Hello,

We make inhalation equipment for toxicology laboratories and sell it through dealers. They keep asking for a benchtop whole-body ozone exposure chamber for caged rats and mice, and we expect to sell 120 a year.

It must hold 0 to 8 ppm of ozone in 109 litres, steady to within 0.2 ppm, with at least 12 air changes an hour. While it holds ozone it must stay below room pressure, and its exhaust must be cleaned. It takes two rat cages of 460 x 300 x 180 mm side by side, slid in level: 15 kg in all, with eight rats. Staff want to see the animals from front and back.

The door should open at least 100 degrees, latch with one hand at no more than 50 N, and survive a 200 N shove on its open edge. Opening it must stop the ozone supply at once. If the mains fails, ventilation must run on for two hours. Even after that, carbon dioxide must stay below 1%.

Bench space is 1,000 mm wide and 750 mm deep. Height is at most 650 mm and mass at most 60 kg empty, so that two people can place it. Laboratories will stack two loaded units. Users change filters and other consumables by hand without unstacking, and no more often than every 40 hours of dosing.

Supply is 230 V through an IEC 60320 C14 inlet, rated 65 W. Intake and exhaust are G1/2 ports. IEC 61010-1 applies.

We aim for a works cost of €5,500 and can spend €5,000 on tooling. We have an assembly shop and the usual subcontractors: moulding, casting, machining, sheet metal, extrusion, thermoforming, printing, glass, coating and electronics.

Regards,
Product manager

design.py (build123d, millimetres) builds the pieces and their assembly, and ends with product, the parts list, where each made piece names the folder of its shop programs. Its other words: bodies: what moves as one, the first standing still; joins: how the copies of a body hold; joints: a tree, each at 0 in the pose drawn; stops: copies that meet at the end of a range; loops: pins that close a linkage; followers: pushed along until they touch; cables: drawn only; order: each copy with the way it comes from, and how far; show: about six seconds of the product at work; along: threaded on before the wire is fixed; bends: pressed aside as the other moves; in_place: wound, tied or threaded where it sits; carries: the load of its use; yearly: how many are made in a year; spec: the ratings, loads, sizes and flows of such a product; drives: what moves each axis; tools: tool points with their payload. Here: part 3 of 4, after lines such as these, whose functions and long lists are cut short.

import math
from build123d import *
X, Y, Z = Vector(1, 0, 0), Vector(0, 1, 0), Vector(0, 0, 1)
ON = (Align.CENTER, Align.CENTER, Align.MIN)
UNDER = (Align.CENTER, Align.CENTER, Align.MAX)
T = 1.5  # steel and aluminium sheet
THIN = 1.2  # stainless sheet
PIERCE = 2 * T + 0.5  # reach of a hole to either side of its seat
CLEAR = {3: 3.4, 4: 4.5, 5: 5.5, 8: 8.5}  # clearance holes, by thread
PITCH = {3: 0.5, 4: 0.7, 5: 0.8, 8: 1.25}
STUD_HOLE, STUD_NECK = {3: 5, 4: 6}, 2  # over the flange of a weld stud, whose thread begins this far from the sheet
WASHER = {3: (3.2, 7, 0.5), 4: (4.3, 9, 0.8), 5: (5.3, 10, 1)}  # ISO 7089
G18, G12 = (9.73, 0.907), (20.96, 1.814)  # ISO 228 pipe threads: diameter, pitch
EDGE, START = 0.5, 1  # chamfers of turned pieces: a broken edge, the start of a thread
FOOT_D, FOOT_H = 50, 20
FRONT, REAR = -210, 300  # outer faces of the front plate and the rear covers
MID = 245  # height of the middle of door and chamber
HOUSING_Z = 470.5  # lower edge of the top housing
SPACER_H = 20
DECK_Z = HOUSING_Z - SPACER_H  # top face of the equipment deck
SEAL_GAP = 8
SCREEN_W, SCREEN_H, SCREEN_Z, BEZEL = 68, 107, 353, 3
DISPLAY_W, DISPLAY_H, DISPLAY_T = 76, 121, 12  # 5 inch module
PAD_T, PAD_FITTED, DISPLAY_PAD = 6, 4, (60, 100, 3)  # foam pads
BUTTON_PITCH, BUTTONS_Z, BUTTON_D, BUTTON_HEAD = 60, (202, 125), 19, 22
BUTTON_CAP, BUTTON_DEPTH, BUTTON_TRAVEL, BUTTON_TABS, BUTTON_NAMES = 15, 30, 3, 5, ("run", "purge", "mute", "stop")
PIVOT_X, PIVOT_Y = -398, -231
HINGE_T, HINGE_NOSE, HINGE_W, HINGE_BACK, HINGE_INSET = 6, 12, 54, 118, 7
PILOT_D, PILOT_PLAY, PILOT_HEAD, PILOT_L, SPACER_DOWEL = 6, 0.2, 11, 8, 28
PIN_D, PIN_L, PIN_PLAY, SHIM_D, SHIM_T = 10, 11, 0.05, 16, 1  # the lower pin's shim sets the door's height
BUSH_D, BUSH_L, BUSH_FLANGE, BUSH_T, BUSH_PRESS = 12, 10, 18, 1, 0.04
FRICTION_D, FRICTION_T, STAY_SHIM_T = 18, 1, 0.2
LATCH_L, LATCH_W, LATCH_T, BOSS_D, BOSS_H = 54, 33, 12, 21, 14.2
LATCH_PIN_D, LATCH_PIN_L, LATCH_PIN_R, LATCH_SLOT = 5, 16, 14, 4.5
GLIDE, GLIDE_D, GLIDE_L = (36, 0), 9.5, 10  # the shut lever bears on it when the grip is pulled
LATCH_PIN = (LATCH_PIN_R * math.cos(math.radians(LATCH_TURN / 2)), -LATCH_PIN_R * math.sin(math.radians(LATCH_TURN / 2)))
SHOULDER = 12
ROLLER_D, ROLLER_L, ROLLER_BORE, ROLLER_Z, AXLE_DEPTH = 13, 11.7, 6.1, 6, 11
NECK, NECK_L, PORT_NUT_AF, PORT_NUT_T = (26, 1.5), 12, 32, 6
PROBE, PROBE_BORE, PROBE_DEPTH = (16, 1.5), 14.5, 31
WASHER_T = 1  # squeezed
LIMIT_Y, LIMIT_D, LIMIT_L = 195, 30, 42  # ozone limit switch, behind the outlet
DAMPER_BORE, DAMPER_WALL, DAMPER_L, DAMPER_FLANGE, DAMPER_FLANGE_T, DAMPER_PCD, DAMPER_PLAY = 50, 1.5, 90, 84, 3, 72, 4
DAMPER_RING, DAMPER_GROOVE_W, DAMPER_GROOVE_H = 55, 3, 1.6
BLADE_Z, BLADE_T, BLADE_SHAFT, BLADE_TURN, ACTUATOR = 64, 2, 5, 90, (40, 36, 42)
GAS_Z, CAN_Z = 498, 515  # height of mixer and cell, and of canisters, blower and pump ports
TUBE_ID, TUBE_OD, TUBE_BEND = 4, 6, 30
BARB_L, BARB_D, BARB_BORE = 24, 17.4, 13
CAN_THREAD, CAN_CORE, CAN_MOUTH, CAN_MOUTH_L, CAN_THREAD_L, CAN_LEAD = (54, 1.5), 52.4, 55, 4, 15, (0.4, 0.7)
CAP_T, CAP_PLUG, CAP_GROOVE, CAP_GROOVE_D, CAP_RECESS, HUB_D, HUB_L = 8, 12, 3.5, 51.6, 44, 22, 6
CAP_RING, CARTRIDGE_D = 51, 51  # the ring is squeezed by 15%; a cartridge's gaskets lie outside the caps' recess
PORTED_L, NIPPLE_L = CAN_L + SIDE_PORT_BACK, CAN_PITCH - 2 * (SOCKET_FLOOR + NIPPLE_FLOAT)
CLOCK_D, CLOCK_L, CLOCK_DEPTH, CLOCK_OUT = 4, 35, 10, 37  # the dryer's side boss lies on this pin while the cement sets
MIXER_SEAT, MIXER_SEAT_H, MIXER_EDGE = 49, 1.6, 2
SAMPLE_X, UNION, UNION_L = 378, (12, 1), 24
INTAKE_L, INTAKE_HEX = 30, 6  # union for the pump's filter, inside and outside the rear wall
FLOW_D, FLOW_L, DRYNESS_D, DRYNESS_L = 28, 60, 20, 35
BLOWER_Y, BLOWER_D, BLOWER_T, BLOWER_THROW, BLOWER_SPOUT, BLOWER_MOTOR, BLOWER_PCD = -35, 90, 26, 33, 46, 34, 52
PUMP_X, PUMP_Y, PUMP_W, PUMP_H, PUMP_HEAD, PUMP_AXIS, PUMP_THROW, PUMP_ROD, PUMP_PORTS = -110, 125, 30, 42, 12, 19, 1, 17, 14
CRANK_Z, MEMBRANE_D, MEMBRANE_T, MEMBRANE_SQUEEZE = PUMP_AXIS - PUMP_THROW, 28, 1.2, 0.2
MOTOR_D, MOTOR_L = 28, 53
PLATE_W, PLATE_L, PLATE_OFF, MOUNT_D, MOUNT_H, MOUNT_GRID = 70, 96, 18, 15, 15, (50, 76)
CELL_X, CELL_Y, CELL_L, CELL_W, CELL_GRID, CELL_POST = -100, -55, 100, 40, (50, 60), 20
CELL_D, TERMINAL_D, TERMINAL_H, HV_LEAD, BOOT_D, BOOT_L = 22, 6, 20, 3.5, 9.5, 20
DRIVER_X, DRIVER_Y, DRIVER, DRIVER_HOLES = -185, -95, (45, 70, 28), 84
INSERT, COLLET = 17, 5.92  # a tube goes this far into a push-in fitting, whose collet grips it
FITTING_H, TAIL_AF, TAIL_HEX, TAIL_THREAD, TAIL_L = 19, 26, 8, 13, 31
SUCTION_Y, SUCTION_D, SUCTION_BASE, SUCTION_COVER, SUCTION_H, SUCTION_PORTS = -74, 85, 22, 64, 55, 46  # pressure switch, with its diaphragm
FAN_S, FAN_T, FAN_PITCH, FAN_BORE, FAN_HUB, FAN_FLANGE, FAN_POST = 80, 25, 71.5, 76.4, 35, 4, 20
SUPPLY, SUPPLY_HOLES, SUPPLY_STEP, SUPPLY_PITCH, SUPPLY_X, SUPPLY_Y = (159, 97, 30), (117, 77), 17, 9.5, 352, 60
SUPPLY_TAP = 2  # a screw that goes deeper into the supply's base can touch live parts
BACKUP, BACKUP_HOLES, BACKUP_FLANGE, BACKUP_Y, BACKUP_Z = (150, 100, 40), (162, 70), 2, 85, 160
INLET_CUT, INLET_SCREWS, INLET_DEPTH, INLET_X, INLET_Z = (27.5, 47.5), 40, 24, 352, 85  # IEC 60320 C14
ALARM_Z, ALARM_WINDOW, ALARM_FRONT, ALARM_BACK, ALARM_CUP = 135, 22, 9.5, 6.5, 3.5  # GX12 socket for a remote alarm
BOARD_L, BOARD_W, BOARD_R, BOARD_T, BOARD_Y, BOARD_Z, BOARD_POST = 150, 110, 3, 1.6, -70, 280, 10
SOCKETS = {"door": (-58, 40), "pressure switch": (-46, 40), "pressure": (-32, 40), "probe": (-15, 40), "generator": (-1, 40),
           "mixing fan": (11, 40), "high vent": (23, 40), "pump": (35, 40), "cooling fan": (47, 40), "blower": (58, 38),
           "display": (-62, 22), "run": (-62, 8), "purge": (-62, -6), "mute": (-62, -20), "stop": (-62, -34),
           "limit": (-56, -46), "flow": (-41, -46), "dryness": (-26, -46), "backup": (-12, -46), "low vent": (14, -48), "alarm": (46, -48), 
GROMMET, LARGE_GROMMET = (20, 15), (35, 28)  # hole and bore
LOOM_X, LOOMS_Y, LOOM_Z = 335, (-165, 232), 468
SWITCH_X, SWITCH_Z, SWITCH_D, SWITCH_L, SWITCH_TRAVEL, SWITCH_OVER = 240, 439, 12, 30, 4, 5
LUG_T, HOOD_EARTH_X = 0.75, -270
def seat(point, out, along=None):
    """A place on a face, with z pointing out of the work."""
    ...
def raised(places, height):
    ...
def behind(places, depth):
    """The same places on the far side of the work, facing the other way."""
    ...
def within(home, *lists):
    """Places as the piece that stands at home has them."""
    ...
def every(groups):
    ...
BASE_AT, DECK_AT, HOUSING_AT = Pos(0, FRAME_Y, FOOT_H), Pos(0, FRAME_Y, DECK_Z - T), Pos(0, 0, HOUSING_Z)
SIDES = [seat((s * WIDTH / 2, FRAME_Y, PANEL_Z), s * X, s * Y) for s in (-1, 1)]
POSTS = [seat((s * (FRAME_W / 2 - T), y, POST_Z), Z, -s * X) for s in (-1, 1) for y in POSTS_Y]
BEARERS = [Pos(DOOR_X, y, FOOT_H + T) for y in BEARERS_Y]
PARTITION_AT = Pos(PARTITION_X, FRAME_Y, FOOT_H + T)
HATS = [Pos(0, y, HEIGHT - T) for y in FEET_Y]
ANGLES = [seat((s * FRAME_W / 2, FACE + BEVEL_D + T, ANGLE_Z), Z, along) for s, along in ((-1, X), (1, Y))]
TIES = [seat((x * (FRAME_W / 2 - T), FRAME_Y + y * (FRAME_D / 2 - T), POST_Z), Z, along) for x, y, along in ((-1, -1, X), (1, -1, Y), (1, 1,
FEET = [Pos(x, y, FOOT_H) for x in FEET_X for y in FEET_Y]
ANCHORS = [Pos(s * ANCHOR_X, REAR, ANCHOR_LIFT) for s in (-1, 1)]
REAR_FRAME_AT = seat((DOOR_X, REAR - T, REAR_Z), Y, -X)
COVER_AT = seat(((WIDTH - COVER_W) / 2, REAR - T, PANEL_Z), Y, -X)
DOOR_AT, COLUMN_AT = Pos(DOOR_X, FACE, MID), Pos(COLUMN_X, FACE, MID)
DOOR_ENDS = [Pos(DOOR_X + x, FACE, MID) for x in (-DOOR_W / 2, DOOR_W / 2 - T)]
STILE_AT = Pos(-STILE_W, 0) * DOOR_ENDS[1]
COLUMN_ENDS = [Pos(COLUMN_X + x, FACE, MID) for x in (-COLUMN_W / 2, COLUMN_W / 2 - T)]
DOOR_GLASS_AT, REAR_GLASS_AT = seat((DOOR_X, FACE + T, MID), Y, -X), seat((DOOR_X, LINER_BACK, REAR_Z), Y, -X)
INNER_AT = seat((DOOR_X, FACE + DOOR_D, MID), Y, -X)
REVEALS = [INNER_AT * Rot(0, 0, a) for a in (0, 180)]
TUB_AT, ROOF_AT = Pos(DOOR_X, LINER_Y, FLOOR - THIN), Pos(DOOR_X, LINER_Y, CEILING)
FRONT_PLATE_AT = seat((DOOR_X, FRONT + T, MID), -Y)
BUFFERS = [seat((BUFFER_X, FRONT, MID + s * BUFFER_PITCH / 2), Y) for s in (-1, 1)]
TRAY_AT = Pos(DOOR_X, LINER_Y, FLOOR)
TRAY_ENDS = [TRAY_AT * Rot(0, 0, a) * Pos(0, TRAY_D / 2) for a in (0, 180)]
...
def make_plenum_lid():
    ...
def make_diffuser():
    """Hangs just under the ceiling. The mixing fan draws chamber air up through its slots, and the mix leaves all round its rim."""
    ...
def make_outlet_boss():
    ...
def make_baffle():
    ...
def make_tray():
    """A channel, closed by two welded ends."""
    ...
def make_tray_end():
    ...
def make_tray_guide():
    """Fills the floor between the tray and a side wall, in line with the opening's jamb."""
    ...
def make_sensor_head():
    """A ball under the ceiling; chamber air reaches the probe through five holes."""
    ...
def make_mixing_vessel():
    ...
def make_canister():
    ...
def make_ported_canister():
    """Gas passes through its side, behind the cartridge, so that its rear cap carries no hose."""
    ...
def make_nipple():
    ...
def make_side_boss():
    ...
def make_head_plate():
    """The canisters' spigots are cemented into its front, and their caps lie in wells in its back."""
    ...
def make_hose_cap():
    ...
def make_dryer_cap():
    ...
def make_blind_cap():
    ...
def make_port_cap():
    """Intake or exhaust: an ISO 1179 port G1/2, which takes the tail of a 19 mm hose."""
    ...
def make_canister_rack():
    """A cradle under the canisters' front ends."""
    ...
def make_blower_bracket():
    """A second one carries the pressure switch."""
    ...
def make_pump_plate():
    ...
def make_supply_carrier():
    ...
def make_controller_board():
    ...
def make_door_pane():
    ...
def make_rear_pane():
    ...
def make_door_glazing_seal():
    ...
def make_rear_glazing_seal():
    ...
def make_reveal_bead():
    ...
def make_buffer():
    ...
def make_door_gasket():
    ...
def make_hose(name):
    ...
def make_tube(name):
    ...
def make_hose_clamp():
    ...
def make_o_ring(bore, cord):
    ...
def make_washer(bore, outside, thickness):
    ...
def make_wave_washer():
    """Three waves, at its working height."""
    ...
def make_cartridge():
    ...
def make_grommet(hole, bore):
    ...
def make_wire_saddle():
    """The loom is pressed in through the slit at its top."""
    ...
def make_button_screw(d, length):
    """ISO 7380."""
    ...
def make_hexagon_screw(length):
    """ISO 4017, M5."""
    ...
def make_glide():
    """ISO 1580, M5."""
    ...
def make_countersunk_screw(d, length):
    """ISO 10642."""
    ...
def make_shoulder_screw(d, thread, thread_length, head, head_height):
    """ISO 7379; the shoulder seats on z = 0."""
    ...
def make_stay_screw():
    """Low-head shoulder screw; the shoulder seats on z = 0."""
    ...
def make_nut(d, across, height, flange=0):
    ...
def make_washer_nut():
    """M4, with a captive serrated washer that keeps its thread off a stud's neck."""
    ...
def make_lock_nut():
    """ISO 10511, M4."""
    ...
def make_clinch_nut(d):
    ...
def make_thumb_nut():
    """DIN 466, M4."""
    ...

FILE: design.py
def make_thumb_screw():
    """DIN 653, M4."""
    with BuildPart() as screw:
        Cylinder(8, 3.5, align=ON)
        chamfer(screw.edges().group_by(Axis.Z)[-1], EDGE)
        Cylinder(2, 35, align=UNDER)
    return screw.part


def make_weld_stud(d, length):
    with BuildPart() as stud:
        Cylinder(d / 2 + 0.75, 1, align=ON)
        Cylinder(0.44 * d, STUD_NECK, align=ON)
        with Locations((0, 0, STUD_NECK)):
            Cylinder(d / 2, length - STUD_NECK, align=ON)
        chamfer(stud.edges().group_by(Axis.Z)[-1], 0.1 * d)
    return stud.part


def make_clinch_stud():
    """Its head is pressed flush into the sheet, and isn't drawn"""
    with BuildPart() as stud:
        Cylinder(2, 10, align=ON)
        chamfer(stud.edges().group_by(Axis.Z)[-1], 0.48)
    return stud.part


def make_pilot_pin():
    with BuildPart() as pin:
        Cylinder(PILOT_D / 2, PILOT_L, align=UNDER)
        chamfer(pin.edges().group_by(Axis.Z)[0], EDGE)
        Cylinder(PILOT_HEAD / 2, 2, align=ON)
    return pin.part


def make_tapped_stud():
    with BuildPart() as stud:
        Cylinder(3.75, 1, align=ON)
        Cylinder(3, FAN_POST, align=ON)
        with Locations((0, 0, FAN_POST)):
            Hole(2, 11)  # M4
    return stud.part


def make_standoff(length):
    """M4, male at z = 0 and female at the top."""
    with BuildPart() as standoff:
        with BuildSketch():
            RegularPolygon(3.5, 6, major_radius=False)
        extrude(amount=length)
        Cylinder(2, 8, align=UNDER)
        with Locations((0, 0, length)):
            Hole(2, 10)
    return standoff.part


def make_dowel(d, length):
    with BuildPart() as dowel:
        Cylinder(d / 2, length, align=ON)
        chamfer(dowel.edges().filter_by(GeomType.CIRCLE), d / 10)
    return dowel.part


def make_bush():
    with BuildPart() as bush:
        Cylinder((BUSH_D + BUSH_PRESS) / 2, BUSH_L - BUSH_T, align=UNDER)
        chamfer(bush.edges().group_by(Axis.Z)[0], 0.5)
        Cylinder(BUSH_FLANGE / 2, BUSH_T, align=ON)
        Hole(PIN_D / 2 + 0.01)
    return bush.part


def make_foot():
    with BuildPart() as foot:
        Cone(FOOT_D / 2 - 1.5, FOOT_D / 2, FOOT_H, align=UNDER)
        fillet(foot.edges().group_by(Axis.Z)[0], 2)
        Cylinder(FOOT_D / 2 - 1, 2, align=UNDER, mode=Mode.SUBTRACT)
    return foot.part


def make_foot_stud():
    with BuildPart() as stud:
        Cylinder(4, 23, align=ON)
        chamfer(stud.edges().group_by(Axis.Z)[-1], 0.8)
        Cylinder(FOOT_D / 2 - 1, 2, align=UNDER)
    return stud.part


def make_rubber_mount():
    with BuildPart() as mount:
        Cylinder(MOUNT_D / 2, MOUNT_H, align=ON)
        Cylinder(2, 10, align=UNDER)
        with Locations((0, 0, MOUNT_H)):
            Hole(2, 4.5)
    return mount.part


# Bought: fittings, valves and sensors
def stem(thread, across, height=5, length=6):
    """A hexagon on z = 0 with a male thread under it."""
    with BuildPart() as part:
        with BuildSketch():
            RegularPolygon(across / 2, 6, major_radius=False)
        extrude(amount=height)
        Cylinder(thread[0] / 2, length, align=UNDER)
    return part.part


def make_hose_tail():
    with BuildPart() as tail:
        with BuildSketch(Plane.XZ):
            Polygon((0, TAIL_HEX), *barb(TAIL_HEX, TAIL_L), (0, TAIL_HEX + TAIL_L), align=None)
        revolve(axis=Axis.Z)
        add(stem(G12, TAIL_AF, TAIL_HEX, TAIL_THREAD))
        Hole(BARB_BORE / 2)
    return tail.part


def make_fitting(height=FITTING_H):
    """Push-in fitting; the long one holds a check valve."""
    with BuildPart() as fitting:
        add(stem(G18, 13))
        Cylinder(5.9, height - 2.5, align=ON)
        Cylinder(5, height, align=ON)
        with Locations((0, 0, height)):
            CounterBoreHole(TUBE_ID / 2, COLLET / 2, INSERT)
    return fitting.part


def make_flow_sensor():
    with BuildPart() as sensor:
        with BuildSketch(Plane.XZ):
            Polygon((0, TAIL_HEX), (FLOW_D / 2, TAIL_HEX), (FLOW_D / 2, FLOW_L), *barb(FLOW_L), (0, FLOW_L + BARB_L), align=None)
        revolve(axis=Axis.Z)
        add(stem(G12, TAIL_AF, TAIL_HEX, TAIL_THREAD))
        Hole(BARB_BORE / 2)
    return sensor.part


def make_dryness_sensor():
    with BuildPart() as sensor:
        with Locations((0, 0, 5)):
            Cylinder(DRYNESS_D / 2, DRYNESS_L - 5, align=ON)
        add(stem(G18, 17))
        with Locations((0, 0, DRYNESS_L)):
            CounterBoreHole(TUBE_ID / 2, G18[0] / 2, 8)
    return sensor.part


def make_limit_switch():
    """Chamber air reaches its cell through the stem; a reference analyser can draw on through the push-in port."""
    with BuildPart() as switch:
        with Locations((0, 0, TAIL_HEX)):
            Cylinder(LIMIT_D / 2, LIMIT_L - TAIL_HEX, align=ON)
        chamfer(switch.edges().group_by(Axis.Z)[-1], 1.5)
        add(stem(G12, TAIL_AF, TAIL_HEX, TAIL_THREAD))
        Cylinder(5.9, LIMIT_L + FITTING_H, align=ON)
        with Locations((0, 0, LIMIT_L + FITTING_H)):
            CounterBoreHole(TUBE_ID / 2, COLLET / 2, INSERT)
        Hole(BARB_BORE / 2, TAIL_THREAD)
    return switch.part


def make_sample_union():
    """A push-in port inside; outside, a socket that is shut until its plug goes in."""
    with BuildPart() as union:
        add(stem(UNION, 14, 6, 12))
        Cylinder(5.3, UNION_L, align=UNDER)
        with Locations(seat((0, 0, -UNION_L), -Z)):
            Hole(COLLET / 2, INSERT)
        with Locations((0, 0, 6)):
            Hole(3, 9)
    return union.part

def make_intake_union():
    """A push-in port at each end; the pump's filter plugs into the outer one."""
    with BuildPart() as union:
        add(stem(UNION, 14, INTAKE_HEX, 12))
        Cylinder(5.3, INTAKE_L, align=UNDER)
        Hole(TUBE_ID / 2)
        with Locations((0, 0, INTAKE_HEX), seat((0, 0, -INTAKE_L), -Z)):
            Hole(COLLET / 2, INSERT)
    return union.part


def make_damper():
    """Flanged tube with a spring-return actuator on its side."""
    shaft = seat((0, 0, BLADE_Z), X)
    with BuildPart() as damper:
        with Locations((DAMPER_BORE / 2 + ACTUATOR[0] / 2, 0, BLADE_Z)):
            Box(*ACTUATOR)
        fillet(damper.edges().filter_by(Axis.X), 4)
        Cylinder(DAMPER_BORE / 2 + DAMPER_WALL, DAMPER_L, align=ON)
        Cylinder(DAMPER_FLANGE / 2, DAMPER_FLANGE_T, align=ON)
        with Locations(shaft):  # bearings of the blade's shaft
            Cylinder(BLADE_SHAFT, DAMPER_BORE + 14)
            Cylinder(BLADE_SHAFT / 2 + 0.05, DAMPER_BORE + 11, mode=Mode.SUBTRACT)
        Hole(DAMPER_BORE / 2)
        with BuildSketch():
            Circle((DAMPER_RING + 2 + DAMPER_GROOVE_W) / 2)
            Circle((DAMPER_RING + 2 - DAMPER_GROOVE_W) / 2, mode=Mode.SUBTRACT)
        extrude(amount=DAMPER_GROOVE_H, mode=Mode.SUBTRACT)
        with PolarLocations(DAMPER_PCD / 2, 4, 45):
            Hole(STUD_HOLE[4] / 2, PIERCE)
    return damper.part


def make_damper_blade():
    with BuildPart() as blade:
        with Locations(seat((0, 0, BLADE_Z), Y)):
            Cylinder(DAMPER_BORE / 2 - 0.05, BLADE_T)
        with Locations(seat((0, 0, BLADE_Z), X)):
            Cylinder(BLADE_SHAFT / 2, DAMPER_BORE + 10)
    return blade.part


def make_pressure_switch():
    """One side of its diaphragm is piped to the plenum, and the other is open to the room."""
    ports = within(SUCTION_AT, [SUCTION_PORT, ROOM_PORT])
    with BuildPart() as switch:
        Cylinder(SUCTION_COVER / 2, SUCTION_H, align=ON)
        fillet(switch.edges().group_by(Axis.Z)[-1], 4)
        Cylinder(SUCTION_D / 2, SUCTION_BASE, align=ON)
        with Locations(*ports):
            Cylinder(8, 8, align=UNDER)
            CounterBoreHole(TUBE_ID / 2, G18[0] / 2, 8, 14)  # G1/8
        with Locations(*within(SUCTION_AT, raised(SUCTION_SCREWS, -T))):
            Hole(3 / 2, 5.5)  # M3
    return switch.part


def make_instrument(d, height):
    """Relief valve or pressure transmitter on a G1/8 stem."""
    with BuildPart() as unit:
        with Locations((0, 0, 7)):
            Cylinder(d / 2, height - 7, align=ON)
        chamfer(unit.edges().group_by(Axis.Z)[-1], 1.5)
        add(stem(G18, 14, 7))
        Hole(2, 8)
    return unit.part


def make_gland():
    with BuildPart() as gland:
        with Locations((0, 0, 6)):
            Cylinder(7.2, 15, align=ON)
        fillet(gland.edges().group_by(Axis.Z)[-1], 4)
        add(stem(PORT_THREADS["gland"], 15, 6, 7))
        Hole(2.4)
    return gland.part


def make_probe():
    with BuildPart() as probe:
        add(stem(PROBE, 19, 6, 10))
        Cylinder(7, PROBE_DEPTH - 4, align=UNDER)
        Cylinder(4, 12, align=ON)
    return probe.part


def make_ozone_cell():
    """Quartz corona tube in a finned heat sink, with a push-in port at each end."""
    axis = GAS_Z - DECK_Z - CELL_POST
    with BuildPart() as cell:
        Box(CELL_GRID[0] + 12, CELL_GRID[1] + 12, 2, align=ON)
        Box(8, CELL_L - 20, axis, align=ON)
        with Locations(seat((0, 0, axis), Y)):
            Cylinder(CELL_D / 2, CELL_L)
            Cylinder(6, CELL_L + 2 * FITTING_H)
            with Locations(*[Rot(0, 0, a) for a in range(0, 180, 30)]):
                Box(CELL_W, 1.6, CELL_L - 20)
        with Locations((0, CELL_L / 2 - 5, axis)):  # high-voltage terminal
            Cylinder(TERMINAL_D / 2, TERMINAL_H, align=ON)
        with Locations(*[seat((0, s * (CELL_L / 2 + FITTING_H), axis), s * Y) for s in (-1, 1)]):
            CounterBoreHole(TUBE_ID / 2, COLLET / 2, INSERT)
        with GridLocations(*CELL_GRID, 2, 2):
            Hole(CLEAR[4] / 2, PIERCE)
    return cell.part


def make_terminal_boot():
    with BuildPart() as boot:
        Cylinder(BOOT_D / 2, BOOT_L, align=ON)
        chamfer(boot.edges().group_by(Axis.Z)[-1], 2)
        with Locations(Rot(180, 0, 0)):
            CounterBoreHole(HV_LEAD / 2, TERMINAL_D / 2 - 0.1, TERMINAL_H - CELL_D / 2)
    return boot.part


def make_ozone_driver():
    with BuildPart() as driver:
        Box(*DRIVER, align=ON)
        fillet(driver.edges().filter_by(Axis.Z), 3)
        Box(16, DRIVER_HOLES + 12, 2, align=ON)
        with GridLocations(0, DRIVER_HOLES, 1, 2):
            Hole(CLEAR[4] / 2)
    return driver.part


# Bought: air movers
def make_fan_frame():
    with BuildPart() as frame:
        with BuildSketch(Plane.XY, Plane.XY.offset(FAN_T - FAN_FLANGE)):
            RectangleRounded(FAN_S, FAN_S, 3.5)
        extrude(amount=FAN_FLANGE)
        Cylinder(FAN_S / 2 - 0.2, FAN_T, align=ON)
        Hole(FAN_BORE / 2)
        Cylinder(FAN_HUB / 2, 3, align=ON)  # the motor's base, on four struts
        Box(FAN_BORE + 1, 4, 3, align=ON)
        Box(4, FAN_BORE + 1, 3, align=ON)
        with GridLocations(FAN_PITCH, FAN_PITCH, 2, 2):  # ribs between the flanges
            Cylinder(3.9, FAN_T, align=ON)
            Hole(4.3 / 2)
    return frame.part


def make_fan_rotor():
    low, high, tip = 3.4, FAN_T - 0.5, FAN_BORE / 2 - 1
    with BuildPart() as blade:
        for radius, lean in ((FAN_HUB / 2 - 4, 48), (tip + 2, 28)):
            with BuildSketch(Plane.YZ.offset(radius)):
                with Locations((0, (low + high) / 2)):
                    Rectangle(0.8 * (high - low) / math.sin(math.radians(lean)), 1.2, rotation=lean)
        loft()
        Cylinder(tip, FAN_T, align=ON, mode=Mode.INTERSECT)
    with BuildPart() as rotor:
        with Locations((0, 0, low)):
            Cylinder(FAN_HUB / 2, high - low, align=ON)
        fillet(rotor.edges().group_by(Axis.Z)[-1], 1.4)
        with PolarLocations(0, 7):
            add(blade.part)
    return rotor.part


def make_blower():
    """Its back seats on z = 0; air enters along z and leaves along x."""
    spout = seat((0, BLOWER_THROW, BLOWER_T / 2), X)
    with BuildPart() as blower:
        Cylinder(BLOWER_D / 2, BLOWER_T, align=ON)
        fillet(blower.edges().group_by(Axis.Z)[-1], 4)
        Cylinder(BLOWER_MOTOR / 2, 22, align=UNDER)
        with BuildSketch(Plane.XZ):
            Polygon((0, BLOWER_T), *barb(BLOWER_T), (0, BLOWER_T + BARB_L), align=None)
        revolve(axis=Axis.Z)
        with BuildSketch(Plane.XY.offset(BLOWER_T / 2)):
            Polygon((0, BLOWER_THROW), (0, BLOWER_THROW + 10), (BLOWER_SPOUT, BLOWER_THROW + 10), *[(x, BLOWER_THROW + r) for r, x in barb(BLOWER_SPOUT)],
                    (BLOWER_SPOUT + BARB_L, BLOWER_THROW), align=None)
        revolve(axis=Axis(spout.position, X))
        with Locations((0, 0, 6)):  # volute
            Cylinder(BLOWER_D / 2 - 3, BLOWER_T - 9, align=ON, mode=Mode.SUBTRACT)
        with Locations((0, 0, 6), spout):
            Cylinder(BARB_BORE / 2, BLOWER_D, align=ON, mode=Mode.SUBTRACT)
        Hole(2.05, 12)
        with PolarLocations(BLOWER_PCD / 2, 3, 90):
            Hole(3 / 2, 5)  # M3
    return blower.part


def make_impeller():
    with BuildPart() as impeller:
        with Locations((0, 0, -11)):
            Cylinder(2, 18, align=ON)
        with Locations((0, 0, 6.5)):
            Cylinder(36, 1.5, align=ON)
            with PolarLocations(24, 9):
                Box(24, 1.2, 14, rotation=(0, 0, 25), align=ON)
    return impeller.part


def make_pump_housing():
    with BuildPart() as housing:
        Box(PUMP_W, PUMP_W, PUMP_H, align=ON)
        fillet(housing.edges().filter_by(Axis.Z), 2)
        with Locations((0, 0, PUMP_H)):
            CounterBoreHole(11, MEMBRANE_D / 2, MEMBRANE_T - MEMBRANE_SQUEEZE, PUMP_H - 6)
        with Locations(seat((0, PUMP_W / 2, PUMP_AXIS), Y)):
            Hole(1.55, 5)
        with Locations(*within(PUMP_AT, PUMP_SCREWS)):
            Hole(3 / 2, T + 5.5)  # M3
    return housing.part


def make_pump_motor():
    with BuildPart() as motor:
        with Locations(seat((0, PUMP_W / 2, PUMP_AXIS), Y)):
            Cylinder(MOTOR_D / 2, MOTOR_L, align=ON)
            with GridLocations(20, 0, 2, 1):  # terminals
                Box(0.5, 2.8, MOTOR_L + 7, align=ON)
            Hole(1.55, MOTOR_L - 3)
    return motor.part


def make_pump_head():
    """Chamber over the diaphragm, with a push-in port behind each flap valve."""
    with BuildPart() as head:
        with Locations((0, 0, PUMP_H)):
            Box(PUMP_W, PUMP_W, PUMP_HEAD + 5, align=ON)
        fillet(head.edges().filter_by(Axis.Z), 2)
        with Locations(*within(PUMP_AT, [PUMP_IN, PUMP_OUT])):
            Cylinder(5.5, FITTING_H, align=ON)
        with Locations(*within(PUMP_AT, raised([PUMP_IN, PUMP_OUT], FITTING_H))):
            CounterBoreHole(TUBE_ID / 2, COLLET / 2, INSERT, FITTING_H + PUMP_W / 2 + 2)
        with Locations((0, 0, PUMP_H)):
            Hole(11, 2 * PUMP_THROW + 0.5)
            with GridLocations(PUMP_PORTS, 0, 2, 1):
                Hole(TUBE_ID / 2 - 0.1, PUMP_HEAD / 2)
    return head.part


def make_pump_eccentric():
    with BuildPart() as eccentric:
        with Locations(seat((0, 0, PUMP_AXIS), Y)):
            Cylinder(1.5, PUMP_W / 2 + MOTOR_L - 4, align=ON)
        with Locations(seat((0, 0, CRANK_Z), Y)):
            Cylinder(6, 7)
    return eccentric.part


def make_pump_rod():
    with BuildPart() as rod:
        with BuildSketch(Plane.XZ):
            with Locations((0, CRANK_Z)):
                Circle(8.5)
                Rectangle(6, PUMP_ROD, align=(Align.CENTER, Align.MIN))
                Circle(6.05, mode=Mode.SUBTRACT)
            with Locations((0, CRANK_Z + PUMP_ROD)):
                Circle(3)
                Circle(1.55, mode=Mode.SUBTRACT)
        extrude(amount=3, both=True)
    return rod.part


def make_pump_plunger():
    """The plate that lifts the middle of the diaphragm."""
    pin, top = CRANK_Z + PUMP_ROD, PUMP_H + MEMBRANE_SQUEEZE / 2 - MEMBRANE_T
    with BuildPart() as plunger:
        with Locations((0, 0, top)):
            Cylinder(8, 1.5, align=UNDER)
            with GridLocations(0, 8.4, 1, 2):
                Box(6, 2, top - pin + 3, align=UNDER)
        with Locations(seat((0, 0, pin), Y)):
            Cylinder(1.5, 8)
    return plunger.part


def make_pump_diaphragm():
    """Its rim is squeezed between housing and head."""
    with BuildPart() as diaphragm:
        with Locations((0, 0, PUMP_H + MEMBRANE_SQUEEZE / 2)):
            Cylinder(MEMBRANE_D / 2, MEMBRANE_T, align=UNDER)
    return diaphragm.part


def make_pump_filter():
    with BuildPart() as element:
        Cylinder(TUBE_OD / 2, INSERT + 2, align=ON)
        with Locations((0, 0, INSERT + 2)):
            Cylinder(7, 22, align=ON)
        Hole(TUBE_ID / 2)
    return element.part


# Bought: electrics
def supply_terminal(k):
    """L, N, earth, -V, -V, +V, +V."""
    return Pos(SUPPLY[0] / 2 - SUPPLY_STEP / 2, 3 - SUPPLY[1] / 2 + (k + 0.5) * SUPPLY_PITCH, SUPPLY[2] - 13)


def make_supply():
    length, width, height = SUPPLY
    with BuildPart() as supply:
        with Locations((-SUPPLY_STEP / 2, 0)):
            Box(length - SUPPLY_STEP, width, height, align=ON)
        Box(length, width, 1.5, align=ON)
        with Locations(*[supply_terminal(k) for k in range(7)]):
            Box(SUPPLY_STEP, SUPPLY_PITCH, height - 13, align=UNDER)
            Cylinder(3.3, 2.5, align=ON)
        with Locations((-SUPPLY_STEP / 2, 0, height)):
            with GridLocations(8, 0, 16, 1):
                Box(3, width - 20, 2, mode=Mode.SUBTRACT)
        with GridLocations(*SUPPLY_HOLES, 2, 2):
            Hole(3 / 2, SUPPLY_TAP)  # M3
    return supply.part


def backup_terminal(k):
    """+ in, - in, - out, + out."""
    return Pos(BACKUP[0] / 2 - 29, (k - 1.5) * 2 * SUPPLY_PITCH, BACKUP[2])


def backup_socket():
    return Pos(20 - BACKUP[0] / 2, BACKUP[1] / 2 - 15, BACKUP[2])


def make_backup():
    with BuildPart() as backup:
        Box(*BACKUP, align=ON)
        fillet(backup.edges().filter_by(Axis.X).group_by(Axis.Z)[-1], 3)
        Box(BACKUP_HOLES[0] + 12, BACKUP[1], BACKUP_FLANGE, align=ON)
        with Locations(*[backup_terminal(k) for k in range(4)]):
            Cylinder(3.3, 2.5, align=ON)
        with Locations(backup_socket()):
            Box(8, 5, 2.5, align=ON)
        with GridLocations(*BACKUP_HOLES, 2, 2):
            Hole(CLEAR[4] / 2)
    return backup.part


INLET_TABS = {"L": (-7, -15.5), "N": (7, -15.5), "earth": (0, -11.5), "L in": (-4, 10.5), "N in": (4, 10.5), "L out": (-4, 17.5), "N out": (4, 17.5)}


def make_inlet():
    with BuildPart() as inlet:
        with BuildSketch():
            RectangleRounded(31, 51.5, 2)
            with GridLocations(INLET_SCREWS, 0, 2, 1):
                Circle(5)
            make_hull()
        extrude(amount=3)
        with BuildSketch():
            RectangleRounded(INLET_CUT[0] - 0.4, INLET_CUT[1] - 0.4, 2.3)
        extrude(amount=-INLET_DEPTH)
        with BuildSketch(Plane.XY.offset(3)):
            with Locations((0, -13.5)):
                Polygon((-12.3, -8.3), (12.3, -8.3), (12.3, 3.3), (7.3, 8.3), (-7.3, 8.3), (-12.3, 3.3), align=None)
        extrude(amount=-16.5, mode=Mode.SUBTRACT)
        with Locations(*[(*INLET_TABS[name], -14) for name in ("L", "N", "earth")]):
            Box(2, 4, 15.5, align=ON)
        with Locations(*[(*p, -INLET_DEPTH) for p in INLET_TABS.values()]):
            Box(0.8, 4.8, 8, align=UNDER)
        with Locations((0, 14, 3)):  # the rocker's well
            Box(19.2, 13, 12, mode=Mode.SUBTRACT)
        with Locations((0, 0.3, 3)):  # fuse drawer
            Box(23, 7, 1.5)
        with Locations(*[(s * INLET_SCREWS / 2, 0, 3) for s in (-1, 1)]):
            CounterSinkHole(CLEAR[3] / 2, 3.4, counter_sink_angle=90)
    return inlet.part


def make_rocker():
    with BuildPart() as rocker:
        with BuildSketch(Plane.XZ.offset(-14)):
            Polygon((-8.8, 3.4), (-8.2, -3), (8.2, -3), (8.8, 5.4), (0, 3.8), align=None)
        extrude(amount=6.3, both=True)
    return rocker.part


def make_alarm_socket():
    """GX12 with three pins; its flange bears on the panel's back, at z = 0."""
    with BuildPart() as socket:
        Cylinder(UNION[0] / 2, ALARM_FRONT, align=ON)
        chamfer(socket.edges().group_by(Axis.Z)[-1], 0.4)
        Cylinder(7.5, 2, align=UNDER)
        Cylinder(UNION[0] / 2, ALARM_BACK, align=UNDER)
        with Locations((0, 0, 1)):
            Cylinder(4.8, ALARM_FRONT, align=ON, mode=Mode.SUBTRACT)
            with Locations((0, 4.8)):  # for the plug's key
                Box(2.2, 1.2, ALARM_FRONT, align=ON, mode=Mode.SUBTRACT)
        with Locations((0, 0, -ALARM_BACK - ALARM_CUP)), PolarLocations(2.7, 3, 150):
            Cylinder(0.5, ALARM_CUP + ALARM_BACK + ALARM_FRONT - 2, align=ON)
    return socket.part


def make_display():
    with BuildPart() as display:
        Box(DISPLAY_W, DISPLAY_H, DISPLAY_T, align=ON)
        with BuildSketch():  # the touch glass stands in the fascia's window
            RectangleRounded(SCREEN_W - 0.8, SCREEN_H - 0.8, 1)
        extrude(amount=-T)
        with BuildSketch(Plane.XY.offset(-T)):  # and lies a little behind its bezel
            Rectangle(SCREEN_W - 2 * BEZEL, SCREEN_H - 2 * BEZEL)
        extrude(amount=EDGE, mode=Mode.SUBTRACT)
        Box(14, 6, DISPLAY_T + 7, align=ON)  # socket
    return display.part


def make_button_body():
    with BuildPart() as body:
        Cylinder(BUTTON_HEAD / 2, 2.2, align=ON)
        chamfer(body.edges().group_by(Axis.Z)[-1], 0.8)
        Cylinder(BUTTON_D / 2, 16, align=UNDER)
        Cylinder(BUTTON_D / 2 - 1, BUTTON_DEPTH, align=UNDER)
        with GridLocations(BUTTON_TABS, 0, 3, 1):
            Box(0.5, 2.8, BUTTON_DEPTH + 7, align=UNDER)
        Hole(BUTTON_CAP / 2 + 0.1, BUTTON_TRAVEL + 0.3)
    return body.part


def make_button_cap():
    with BuildPart() as cap:
        with Locations((0, 0, -0.3)):
            Cylinder(BUTTON_CAP / 2, 2.8, align=ON)
        fillet(cap.edges().group_by(Axis.Z)[-1], 0.25)
    return cap.part


def make_door_switch():
    with BuildPart() as switch:
        Cylinder(7.5, 1.5, align=ON)
        Cylinder(SWITCH_D / 2, 12, align=UNDER)
        Cylinder(SWITCH_D / 2 - 0.7, SWITCH_L, align=UNDER)
        Hole(3.05, 21 + SWITCH_OVER)
    return switch.part


def make_switch_plunger():
    with BuildPart() as plunger:
        with Locations((0, 0, SEAL_GAP - T)):
            Cylinder(3, SEAL_GAP - T + 19, align=UNDER)
        fillet(plunger.edges().group_by(Axis.Z)[-1], 2)
    return plunger.part


def make_lug():
    with BuildPart() as lug:
        Cylinder(4, LUG_T, align=ON)
        with Locations((4, 0)):
            Box(8, 2.8, LUG_T, align=ON)
        with Locations(seat((7, 0, 1.65), X)):
            Cylinder(1.65, 10, align=ON)
        Hole(4.3 / 2)
    return lug.part


def copies(piece, places):
    return [at * piece for at in places]


if __name__ == "__main__":
    cartridge = make_cartridge()
    assembly = Compound(children=[
        BASE_AT * make_base_pan(),  # Base pan-1
        *copies(make_corner_tie(), TIES),  # Corner tie
        *copies(make_bearer(), BEARERS),  # Bearer
        *copies(make_post(), POSTS),  # Post
        INLET_BRACKET_AT * make_inlet_bracket(),  # Inlet bracket-1
        PARTITION_AT * make_partition(),  # Partition-1
        DECK_AT * make_deck(),  # Deck-1
        *copies(make_side_panel(), SIDES),  # Side panel
        HOUSING_AT * make_top_housing(),  # Top housing-1
        *copies(make_roof_stiffener(), HATS),  # Roof stiffener
        *copies(make_corner_angle(), ANGLES),  # Corner angle
        REAR_FRAME_AT * make_rear_frame(),  # Rear frame-1
        COVER_AT * make_service_cover(),  # Service cover-1
        *copies(make_foot(), FEET),  # Foot
        *copies(make_foot_stud(), FEET),  # Foot stud
        *copies(make_nut(8, 13, 8, 17.9), raised(FEET, T)),  # Foot nut
        *copies(make_anchor_bracket(), ANCHORS),  # Anchor bracket
        COLUMN_AT * make_column_fascia(),  # Column fascia-1
        *copies(make_column_end(), COLUMN_ENDS),  # Column end
        DISPLAY_AT * make_display(),  # Display-1
        DISPLAY_AT * make_display_strap(),  # Display strap-1
        DISPLAY_AT * Pos(0, 0, DISPLAY_T + PAD_FITTED) * make_display_pad(),  # Display pad-1
        *copies(make_button_body(), BUTTONS),  # Button
        *copies(make_button_cap(), BUTTONS),  # Button cap
        *copies(make_nut(BUTTON_D, BUTTON_HEAD, 3), behind(BUTTONS, T)),  # Button nut
        DOOR_AT * make_door_skin(),  # Door skin-1
        *copies(make_door_end(), DOOR_ENDS),  # Door end
        STILE_AT * make_latch_stile(),  # Latch stile-1
        *copies(make_hinge_block(), BLOCKS),  # Hinge block
        INNER_AT * make_inner_skin(),  # Inner skin-1
        *copies(make_reveal(), REVEALS),  # Reveal
        DOOR_GLASS_AT * make_door_pane(),  # Door pane-1
        DOOR_GLASS_AT * make_door_glazing_seal(),  # Door glazing seal-1
        DOOR_GLASS_AT * make_reveal_bead(),  # Reveal bead-1
        INNER_AT * Pos(0, 0, THIN) * make_door_gasket(),  # Door gasket-1
        *copies(make_buffer(), BUFFERS),  # Door buffer
        *copies(make_retainer(), every(RETAINERS)),  # Retainer
        *copies(make_hinge_plate(), HINGES),  # Hinge plate
        *copies(make_pivot_pin(), PINS),  # Pivot pin
        PINS[0] * make_washer(PIN_D + 0.1, SHIM_D, SHIM_T),  # Shim ring-1
        Pos(PIVOT_X, PIVOT_Y, DECK_Z) * make_hinge_spacer(),  # Hinge spacer-1
        *copies(make_pilot_pin(), PILOT_SEATS[0]),  # Pilot pin
        *copies(make_dowel(PILOT_D, SPACER_DOWEL), raised(PILOT_SEATS[1], SPACER_H + HINGE_T - SPACER_DOWEL)),  # Spacer dowel
        *copies(make_bush(), every(BUSHES)),  # Bush
        STAY_AT * make_stay(),  # Stay-1
        *copies(make_stay_block(), STAY_BLOCKS),  # Stay block
        *copies(make_stay_screw(), STAY_SEATS),  # Stay screw
        *copies(make_washer(PIN_D + 0.2, FRICTION_D, FRICTION_T), FRICTION_WASHERS),  # Friction washer
        *copies(make_washer(PIN_D + 0.1, SHIM_D, STAY_SHIM_T), STAY_SHIMS),  # Stay shim
        LATCH_AT * make_latch_base(),  # Latch base-1
        *copies(make_latch_backing(), BACKINGS),  # Latch backing
        LATCH_AT * Pos(*LATCH_PIN, BOSS_H + LATCH_SLOT - LATCH_PIN_L) * make_dowel(LATCH_PIN_D, LATCH_PIN_L),  # Latch pin-1
        *copies(make_wave_washer(), [LATCH_AT * Pos(0, 0, BOSS_H), *raised(STAY_SHIMS, STAY_SHIM_T)]),  # Wave washer
        LATCH_AT * Pos(*GLIDE, LATCH_T) * make_glide(),  # Glide-1
        LATCH_AT * Pos(0, 0, BOSS_H) * make_shoulder_screw(PIN_D, 8, 13, 16, 7),  # Spindle-1
        LEVER_AT * make_latch_lever(),  # Latch lever-1
        AXLE_AT * Pos(0, 0, (SHOULDER - ROLLER_L) / 2) * make_latch_roller(),  # Latch roller-1
        AXLE_AT * make_shoulder_screw(6, 5, 9.5, 10, 4.5),  # Roller axle-1
        KEEPER_AT * make_keeper(),  # Keeper-1
        TUB_AT * make_liner_tub(),  # Liner tub-1
        ROOF_AT * make_liner_roof(),  # Liner roof-1
        FRONT_PLATE_AT * make_front_plate(),  # Front plate-1
        REAR_GLASS_AT * make_rear_wall(),  # Rear wall-1
        REAR_GLASS_AT * make_rear_pane(),  # Rear pane-1
        REAR_GLASS_AT * make_rear_glazing_seal(),  # Rear glazing seal-1
        TRAY_AT * make_tray(),  # Tray-1
        *copies(make_tray_end(), TRAY_ENDS),  # Tray end
        *copies(make_tray_guide(), TRAY_GUIDES),  # Tray guide
        *copies(make_outlet_boss(), BOSSES),  # Outlet boss
        LIMIT_AT * make_limit_switch(),  # Ozone limit switch-1
        BAFFLE_AT * make_baffle(),  # Baffle-1
        *copies(make_washer(*WASHER[4]), raised(BAFFLE_SEATS, THIN)),  # Washer M4
        *copies(make_thumb_nut(), raised(BAFFLE_SEATS, THIN + WASHER[4][2])),  # Thumb nut
        BALL_AT * make_sensor_head(),  # Sensor head-1
        BALL_AT * make_washer(NECK[0], 32, WASHER_T + 0.2),  # Sealing washer-1
        BALL_AT * Pos(0, 0, WASHER_T + THIN) * make_nut(NECK[0], PORT_NUT_AF, PORT_NUT_T),  # Port nut-1
        BALL_AT * Pos(0, 0, NECK_L) * make_probe(),  # Probe-1
        PLENUM_AT * make_plenum(),  # Plenum-1
        LID_AT * make_plenum_lid(),  # Plenum lid-1
        DIFFUSER_AT * make_diffuser(),  # Diffuser-1
        *copies(make_thumb_screw(), DIFFUSER_SCREWS),  # Thumb screw
        *copies(make_tapped_stud(), FAN_POSTS),  # Fan stud
        *copies(make_fan_frame(), FANS),  # Fan frame
        *copies(make_fan_rotor(), FANS),  # Fan rotor
        LID_AT * make_mixing_vessel(),  # Mixing vessel-1
        LID_AT * Pos(0, 0, MIXER_SEAT_H / 2) * make_o_ring(45, 2),  # Vessel O-ring-1
        *copies(make_damper(), DAMPERS.values()),  # Vent damper
        *copies(make_damper_blade(), DAMPERS.values()),  # Damper blade
        *copies(make_o_ring(DAMPER_RING, 2), raised(DAMPERS.values(), DAMPER_GROOVE_H / 2)),  # Damper O-ring
        PORTS["relief"] * make_instrument(16, 30),  # Relief valve-1
        PORTS["pressure"] * make_instrument(24, 50),  # Pressure transmitter-1
        SUCTION_AT * make_pressure_switch(),  # Pressure switch-1
        PORTS["gland"] * make_gland(),  # Gland-1
        TAIL_AT * make_hose_tail(),  # Hose tail-1
        AIR_PORT * make_flow_sensor(),  # Flow sensor-1
        RACK_AT * make_canister_rack(),  # Canister rack-1
        HEAD_PLATE_AT * make_head_plate(),  # Head plate-1
        *copies(make_canister(), [CANS[k] for k in PLAIN]),  # Canister
        *copies(make_ported_canister(), [CANS[k] for k in PORTED]),  # Ported canister
        NIPPLE_AT * make_nipple(),  # Nipple-1
        SIDE_BOSS_AT * make_side_boss(),  # Side boss-1
        CLOCK_AT * Pos(0, 0, -CLOCK_DEPTH) * make_dowel(CLOCK_D, CLOCK_L),  # Clocking pin-1
        *copies(make_hose_cap(), FRONT_CAPS[:4]),  # Hose cap
        FRONT_CAPS[4] * make_dryer_cap(),  # Dryer cap-1
        *copies(make_port_cap(), [REAR_CAPS[k] for k in PLAIN]),  # Port cap
        *copies(make_blind_cap(), [REAR_CAPS[k] for k in PORTED]),  # Blind cap

        *copies(make_o_ring(CAP_RING, 2), raised(FRONT_CAPS + REAR_CAPS, -CAP_GROOVE / 2)),  # Cap O-ring
        FILLINGS[0] * cartridge,  # Particle filter-1
        FILLINGS[1] * cartridge,  # Ozone catalyst-1
        FILLINGS[2] * cartridge,  # Carbon cartridge-1
        FILLINGS[3] * cartridge,  # Dust filter-1
        FILLINGS[4] * cartridge,  # Desiccant-1
        DRYNESS_AT * make_dryness_sensor(),  # Dryness sensor-1
        CHECK_VALVE_AT * make_fitting(2 * FITTING_H),  # Check valve-1
        *copies(make_fitting(), FITTINGS),  # Push-in fitting
        UNION_AT * make_sample_union(),  # Sample union-1
        INTAKE_AT * make_intake_union(),  # Intake union-1
        *copies(make_nut(UNION[0], 14, 2), behind([UNION_AT, INTAKE_AT], T)),  # Union nut
        *copies(make_blower_bracket(), BRACKETS),  # Blower bracket
        BLOWER_AT * make_blower(),  # Blower-1
        BLOWER_AT * make_impeller(),  # Impeller-1
        *copies(make_rubber_mount(), MOUNTS),  # Rubber mount
        PLATE_AT * make_pump_plate(),  # Pump plate-1
        PUMP_AT * make_pump_housing(),  # Pump housing-1
        PUMP_AT * make_pump_motor(),  # Pump motor-1
        PUMP_AT * make_pump_head(),  # Pump head-1
        PUMP_AT * make_pump_eccentric(),  # Pump eccentric-1
        PUMP_AT * make_pump_rod(),  # Pump rod-1
        PUMP_AT * make_pump_plunger(),  # Pump plunger-1
        PUMP_AT * make_pump_diaphragm(),  # Pump diaphragm-1
        INTAKE_AT * Pos(0, 0, INTAKE_HEX - INSERT) * make_pump_filter(),  # Pump filter-1
        *copies(make_standoff(CELL_POST), CELL_POSTS),  # Cell standoff
        CELL_AT * make_ozone_cell(),  # Ozone cell-1
        BOOT_AT * make_terminal_boot(),  # Terminal boot-1
        DRIVER_AT * make_ozone_driver(),  # Ozone driver-1
        Pos(HOSES["riser"][0]) * make_hose("riser"),  # Riser hose-1
        Pos(HOSES["suction"][0]) * make_hose("suction"),  # Suction hose-1
        Pos(HOSES["exhaust"][0]) * make_hose("exhaust"),  # Exhaust hose-1
        Pos(HOSES["air"][0]) * make_hose("air"),  # Air hose-1
        *copies(make_hose_clamp(), CLAMPS),  # Hose clamp
        Pos(TUBES["intake"][0]) * make_tube("intake"),  # Intake tube-1
        Pos(TUBES["pump"][0]) * make_tube("pump"),  # Pump tube-1
        Pos(TUBES["feed"][0]) * make_tube("feed"),  # Feed tube-1
        Pos(TUBES["ozone"][0]) * make_tube("ozone"),  # Ozone tube-1
        Pos(TUBES["sample"][0]) * make_tube("sample"),  # Sample tube-1
        Pos(TUBES["pressure"][0]) * make_tube("pressure"),  # Pressure tube-1
        *copies(make_grommet(*LARGE_GROMMET), LARGE_GROMMETS),  # Large grommet
        *copies(make_grommet(*GROMMET), every(GROMMETS)),  # Grommet
        *copies(make_wire_saddle(), SADDLES),  # Wire saddle
        CARRIER_AT * make_supply_carrier(),  # Supply carrier-1
        SUPPLY_AT * make_supply(),  # Power supply-1
        BACKUP_AT * make_backup(),  # Backup supply-1
        INLET_AT * make_inlet(),  # Mains inlet-1
        INLET_AT * make_rocker(),  # Mains rocker-1
        ALARM_AT * make_alarm_socket(),  # Alarm socket-1
        ALARM_AT * Pos(0, 0, T) * make_nut(UNION[0], 14, 2),  # Alarm nut-1
        BOARD_AT * make_controller_board(),  # Controller board-1
        *copies(make_washer(3, 4.2, BOARD_POST), raised(BOARD_SEATS, -BOARD_POST)),  # Board standoff
        SWITCH_AT * make_switch_plate(),  # Switch plate-1
        SWITCH_AT * make_door_switch(),  # Door switch-1
        SWITCH_AT * make_switch_plunger(),  # Switch plunger-1
        behind([SWITCH_AT], T)[0] * make_nut(SWITCH_D, 14, 2),  # Switch nut-1
        *copies(make_lug(), every(LUGS)),  # Earth lug
        *copies(make_clinch_nut(4), every(NUTS_M4)),  # Clinch nut M4
        *copies(make_clinch_nut(4), every(HARD_NUTS)),  # Hardened clinch nut
        *copies(make_clinch_nut(5), every(NUTS_M5)),  # Clinch nut M5
        *copies(make_button_screw(3, 6), every(SCREWS_M3)),  # Screw M3x6
        *copies(make_button_screw(3, 3), SUPPLY_SCREWS),  # Supply screw
        *copies(make_countersunk_screw(3, 10), raised(INLET_SEATS, 3)),  # Inlet screw
        *copies(make_button_screw(4, 6), every(SCREWS_M4)),  # Screw M4x6
        *copies(make_button_screw(4, 10), raised(CELL_POSTS, CELL_POST + 2)),  # Cell screw
        *copies(make_button_screw(4, 10), raised(HEAD_PLATE_SEATS, T)),  # Head plate screw
        *copies(make_button_screw(4, 5), raised(MOUNTS, MOUNT_H + T)),  # Mount screw
        *copies(make_weld_stud(4, 16), MIXER_SEATS),  # Vessel stud
        *copies(make_button_screw(4, 35), every(FAN_SCREWS)),  # Fan screw
        *copies(make_button_screw(5, 12), every(SCREWS_M5)),  # Screw M5x12
        *copies(make_button_screw(5, 8), POST_SEATS[1:]),  # Post screw
        *copies(make_washer(*WASHER[5]), HINGE_WASHERS[0] + HINGE_WASHERS[1]),  # Washer M5
        *copies(make_hexagon_screw(12), raised(HINGE_WASHERS[0], WASHER[5][2])),  # Lower hinge screw
        *copies(make_hexagon_screw(35), raised(HINGE_WASHERS[1], WASHER[5][2])),  # Upper hinge screw
        *copies(make_weld_stud(4, 8), every(STAINLESS_STUDS)),  # Stainless stud
        *copies(make_weld_stud(4, 10), every(ALUMINIUM_STUDS)),  # Aluminium stud
        *copies(make_weld_stud(4, 10), every(STEEL_STUDS)),  # Stud M4
        *copies(make_clinch_stud(), every(CLINCH_STUDS)),  # Clinch stud
        *copies(make_weld_stud(3, 8), STRAP_SEATS),  # Stud M3
        *copies(make_washer_nut(), every(WASHER_NUTS)),  # Washer nut
        *copies(make_lock_nut(), raised(FAN_HOLES[1], FAN_T)),  # Lock nut M4
        *copies(make_nut(3, 5.5, 2.4), every(NUTS_M3)),  # Nut M3
        *copies(make_washer(*WASHER[3]), raised(STRAP_SEATS, T)),  # Washer M3
    ])


def thread(size, start, end, male=False):
    """A thread along z from start to end, or between two points; size is a metric number or (diameter, pitch)."""
    d, pitch = size if isinstance(size, tuple) else (size, PITCH[size])
    start, end = (list(Vector(0, 0, p) if isinstance(p, (int, float)) else Vector(p)) for p in (start, end))
    return {"male": male, "d": d, "pitch": pitch, "from": start, "to": end}


def tapped(size, places, depth):
    return [thread(size, at.position, (at * Pos(0, 0, -depth)).position) for at in places]


def made(folder, material, finish, **more):
    return {"folder": folder, "material": material, "finish": finish, **more}


def bought(name, material, finish, grams, *threads, **more):
    return {"bought": name, "material": material, "finish": finish, "grams": grams, **({"threads": list(threads)} if threads else {}), **more}


def standard(name):
    return {"bought": name, "finish": "stainless steel"}


def names(piece, count, first=1):
    return [f"{piece}-{k}" for k in range(first, first + count)]


def of(piece, groups, key):
    """The copies of one group of a piece."""
    keys = list(groups)
    return names(piece, len(groups[key]), 1 + sum(len(groups[k]) for k in keys[:keys.index(key)]))


def put(what, way=None, travel=0):
    return {"put": [what] if isinstance(what, str) else what, **({"from": list(way), "travel": travel} if way else {})}


def lead_in(what, *moves):
    """A step with several straight moves, from the place outward."""
    return {"put": [what] if isinstance(what, str) else what, "path": [list(move) for move in moves]}


def round_lips(what, places, first, last):
    """Steps for the copies behind a lower and an upper lip, which come in past that lip's edge."""
    return [lead_in([name for name, at in zip(what, places) if s * (MID - at.position.Z) > 0], first, Z * 35 * s, last) for s in (-1, 1)]


def along_axes(what, places, travel):
    """Steps that bring copies in along their own axes, those of one direction together."""
    ways = {}
    for name, at in zip(what, places):
        ways.setdefault(tuple(round(v, 3) + 0.0 for v in at.z_axis.direction), []).append(name)
    return [put(some, way, travel) for way, some in ways.items()]


def fit(piece, groups, key=None, travel=12):
    if key is None:
        return along_axes(names(piece, len(groups)), groups, travel)
    return along_axes(of(piece, groups, key), groups[key], travel)


def group(name, *steps):
    return {"group": name, "steps": [step for some in steps for step in (some if isinstance(some, list) else [some])]}


def joined(what, host, how):
    return [[name, host, how] for name in what]


def lead(d, finish, *corners):
    """A cable along straight runs, with bends of 3.3 diameters."""
    points = [Vector(p.position if isinstance(p, Location) else p) for p in corners]
    ways = [(b - a).normalized() for a, b in zip(points, points[1:])]
    through = [(points[0], ways[0])]
    for before, corner, after, a, b in zip(points, points[1:], points[2:], ways, ways[1:]):
        reach = min(3.3 * d * math.tan(math.radians(a.get_angle(b)) / 2), 0.49 * (corner - before).length, 0.49 * (after - corner).length)
        through += [(corner - a * reach, a), (corner + b * reach, b)]
    through.append((points[-1], ways[-1]))
    return {"d": d, "finish": finish, "through": [["cabinet", [round(v, 2) for v in p], [round(v, 3) for v in way]] for p, way in through]}


def pair(*corners, ends=None):
    """Red and black core side by side, from the two pins of a socket; ends: how far their last two corners stand apart, for two terminals."""
    points = [Vector(p.position if isinstance(p, Location) else p) for p in corners]
    apart = [Vector(1.1, 2.5, 1.1)] * (len(points) - 2) + [ends or Vector(1.1, 2.5, 1.1)] * 2
    return [lead(1.5, finish, *[p + gap * side / 2 for p, gap in zip(points, apart)]) for finish, side in (("red plastic", -1), ("black plastic", 1))]


def sheathed(*corners):
    """Three to five cores in one jacket."""
    return [lead(4, "grey plastic", *corners)]


def socket(name):
    return (BOARD_AT * Pos(*SOCKETS[name], BOARD_T)).position


def to_deck(name, loom, strand, *corners):
    """Corners from the board up through the front or rear grommet, as one strand of that loom (the seventh is its core), then along the deck to those given."""
    start, turn, radius = socket(name), math.radians(60 * strand), 4 if strand < 6 else 0
    a, b = radius * math.cos(turn), radius * math.sin(turn)
    x, y, under = LOOM_X + a, LOOMS_Y[loom] + b, DECK_Z - 12 - 4 * strand
    points = [Vector(p.position if isinstance(p, Location) else p) for p in corners]
    return [start, (x, start.Y, start.Z), (x, start.Y, under), (x, y, under), (x, y, LOOM_Z + a), (points[0].X, y, LOOM_Z + a), *points]


def from_above(place, height, x=None):
    """Corners that rise beside a unit and come down on its top."""
    end = (place * Pos(0, 0, height)).position
    x, y = end.X if x is None else x, end.Y - 45
    return [(x, y, LOOM_Z), (x, y, end.Z + 25), end + Z * 25, end]


def to_column(name, end, lane):
    """Corners from the board to the back of a part in the fascia."""
    start, end = socket(name), end.position
    return [start, (end.X, start.Y, start.Z), (end.X, lane, start.Z), (end.X, lane, end.Z), end]


def wire(finish, start, end, y):
    """A single core from a tab that points along y to a terminal of the supply."""
    start, end = start.position, (SUPPLY_AT * supply_terminal(end) * Pos(0, 0, 2.5)).position
    return lead(2.4, finish, start, (start.X, y, start.Z), (end.X, end.Y, start.Z), end)


def tab(name):
    return INLET_AT * Pos(*INLET_TABS[name], -INLET_DEPTH - 8)


def from_lug(lug, rise):
    """Corners out of the barrel of an earth lug, and then away from its panel."""
    return [lug * Pos(*p) for p in ((17, 0, 1.65), (27, 0, 1.65), (27, 0, rise))]


def bond(panel, rise, reach, *corners):
    """The earth wire from the base to a panel, with slack to lift the panel off."""
    return lead(2.4, EARTH, *from_lug(BASE_EARTHS[panel], rise), *corners, *from_lug(LUGS[panel][0], reach)[::-1])


def into_door(cable):
    """What lies under the upper pivot turns with the door."""
    return {**cable, "through": [["door" if point[2] < HOUSING_Z and point[1] < FRONT else body, point, way] for body, point, way in cable["through"]]}


def to_backup(finish, terminal, k):
    start, end = spot(SUPPLY_AT * supply_terminal(terminal), 0, 0, 2.5), spot(BACKUP_AT * backup_terminal(k), 0, 0, 2.5)
    return lead(2.4, finish, start, (start.X, start.Y, end.Z), end)


def to_board(finish, k, pin, x):
    start, end = spot(BACKUP_AT * backup_terminal(k), 0, 0, 2.5), socket("supply") + Y * pin
    return lead(2.4, finish, start, (x, start.Y, start.Z), (x, start.Y, end.Z), (x, end.Y, end.Z), end)


def in_column(name, end, x):
    """Corners from the board to a unit on the partition, which is entered along x."""
    start = socket(name)
    return [start, (x, start.Y, start.Z), (x, start.Y, end.Z), (x, end.Y, end.Z), end]


def to_rear(name, end, x):
    """Corners from the board along the bay, and down behind a socket in its rear."""
    start, y = socket(name), end.Y - 28
    return [start, (x, start.Y, start.Z), (x, y, start.Z), (end.X, y, start.Z), (end.X, y, end.Z), end]


WHITE, BLACK = "#e9e9ee paint", "#1e1e22 anodised"
STEEL, STAINLESS, ALUMINIUM, HARD_ALUMINIUM = "steel DC01", "stainless steel 304", "aluminium 5052-H32", "aluminium 7075-T6"
BRIGHT, GREY, EARTH = "stainless steel", "#8a9096 plastic", "#9bbf2e plastic"
FAN = "axial fan 80 x 80 x 25 with brushless motor, 24 V 2.4 W, ribbed frame, coated windings"
BLOWER = "radial blower 90 x 48 with brushless motor, 24 V 20 W, 6000 rpm, 360 Pa, four leads, with speed input and tacho"
PUMP = "diaphragm gas pump 0.5 L/min with DC motor, 24 V 5 W, 1000 rpm, PPS head with flap valves"
DAMPER = "air damper 50 mm with spring-return gear motor, 24 V 2.5 W, 1 W held shut, 0.2 N m, open without current; flanged, stainless, silicone lip"
BUTTON = "black anodised push button switch for a 19 mm hole, spring return, changeover, 24 V 5 A"
SWITCH = "plunger door switch M12, 24 V 1 A, 5 mm overtravel"
INLET = "filtered mains inlet IEC 60320 C14 with two-pole switch and 2 A slow fuse, 250 V"
FOOT = "rubber machine foot 50 x 20 with a bonded M8 x 23 stud, 120 kg"
EARTH_LOOP = ((-24, -17, -37), (-24, 55, -37), (-24, 55, -19), (-24, 0, -19), (0, 0, -19))  # from the inlet's tab: the earth has more slack than L and N
SHUT = {name: BLADE_TURN for name in DAMPERS}
CAP_THREAD = thread(CAN_THREAD, -CAP_GROOVE, -CAP_PLUG, True)
PANEL_NUT = bought("thin panel nut M12x1, hexagon 14, 2 thick, brass", "brass", "nickel", 1.1, thread(UNION, 0, 2))
HOSE_ENDS = {"Riser hose-1": ("Hose tail-1", "Hose cap-1"), "Suction hose-1": ("Hose cap-2", "Blower-1"), "Exhaust hose-1": ("Blower-1", "Hose cap-3"),
             "Air hose-1": ("Hose cap-4", "Flow sensor-1")}
TUBE_ENDS = {"Pump tube-1": ("Pump head-1", "Push-in fitting-1"), "Feed tube-1": ("Check valve-1", "Ozone cell-1"),
             "Ozone tube-1": ("Ozone cell-1", "Push-in fitting-2"), "Sample tube-1": ("Ozone limit switch-1", "Sample union-1"),
             "Pressure tube-1": ("Push-in fitting-3", "Push-in fitting-4"), "Intake tube-1": ("Pump head-1", "Intake union-1")}
CARTRIDGES = ["Particle filter-1", "Ozone catalyst-1", "Carbon cartridge-1", "Dust filter-1", "Desiccant-1"]
CAP_NAMES = [*names("Hose cap", 4), "Dryer cap-1", "Blind cap-1", "Blind cap-2", "Port cap-1", "Port cap-2", "Blind cap-3"]  # front, then rear
PUMP_PARTS = ["Pump housing-1", "Pump motor-1", "Pump head-1", "Pump eccentric-1", "Pump rod-1", "Pump plunger-1", "Pump diaphragm-1"]


def instrument(name, finish, grams):
    return bought(name, "pvdf", finish, grams, thread(G18, 0, -6, True))


def canister_threads(length):
    return [thread(CAN_THREAD, s * (length / 2 - CAN_MOUTH_L), s * (length / 2 - CAN_THREAD_L)) for s in (-1, 1)]


def cap_steps(k, way):
    return [group(f"cap {k + 1}", put(CAP_NAMES[k]), put(f"Cap O-ring-{k + 1}", -way, PORTED_L / 4)), put(f"@cap {k + 1}", way, PORTED_L / 4)]


def swung(step, at, axis, angle):
    """The step for a piece that is turned open, then drawn off."""
    return {**step, "turn": {"at": list(at.position), "axis": list(axis), "angle": angle}}


def hinge_steps(k, way, *more):
    return [group(f"hinge {k}", put(f"Hinge plate-{k}"), put(f"Pivot pin-{k}", way, HINGE_T + 2), *more)]


def clinch_steps(host):
    return along_axes(of("Clinch stud", CLINCH_STUDS, host), behind(CLINCH_STUDS[host], 0), 12)


def earth_steps(host):
    return fit("Earth lug", LUGS, host) + fit("Washer nut", WASHER_NUTS, host)


def side_steps(k, way):
    host = f"Side panel-{k}"
    return [group(f"side {k}", put(host), fit("Aluminium stud", ALUMINIUM_STUDS, host), earth_steps(host)), put(f"@side {k}", way, 20)]


def damper_steps(k, name):
    way = DAMPERS[name].z_axis.direction
    return [put(f"Damper O-ring-{k}", way, DAMPER_L), put([f"Vent damper-{k}", f"Damper blade-{k}"], way, DAMPER_L), *fit("Washer nut", WASHER_NUTS, name, DAMPER_L)]


def hinge(name, on, at, axis, **more):
    return {"name": name, "type": "hinge", "on": on, "moves": name, "at": list(at.position), "axis": list(axis), **more}


def slide(name, at, axis, travel, **more):
    return {"name": name, "type": "slide", "on": "cabinet", "moves": name, "at": list(at.position), "axis": list(axis), "range": travel, **more}


product = {
    "name": "Benchtop ozone exposure chamber",
    "yearly": 120,
    "pieces": {
        "Base pan": made("base_pan", STEEL, WHITE),
        "Corner tie": made("corner_tie", STEEL, WHITE),
        "Bearer": made("bearer", STEEL, WHITE),
        "Post": made("post", STEEL, WHITE),
        "Inlet bracket": made("inlet_bracket", STEEL, WHITE),
        "Partition": made("partition", ALUMINIUM, "aluminium"),
        "Deck": made("deck", ALUMINIUM, WHITE),
        "Side panel": made("side_panel", ALUMINIUM, WHITE),
        "Top housing": made("top_housing", ALUMINIUM, WHITE),
        "Roof stiffener": made("roof_stiffener", ALUMINIUM, WHITE),
        "Corner angle": made("corner_angle", ALUMINIUM, WHITE),
        "Anchor bracket": made("anchor_bracket", STEEL, WHITE),
        "Rear frame": made("rear_frame", STEEL, WHITE),
        "Service cover": made("service_cover", STEEL, WHITE),
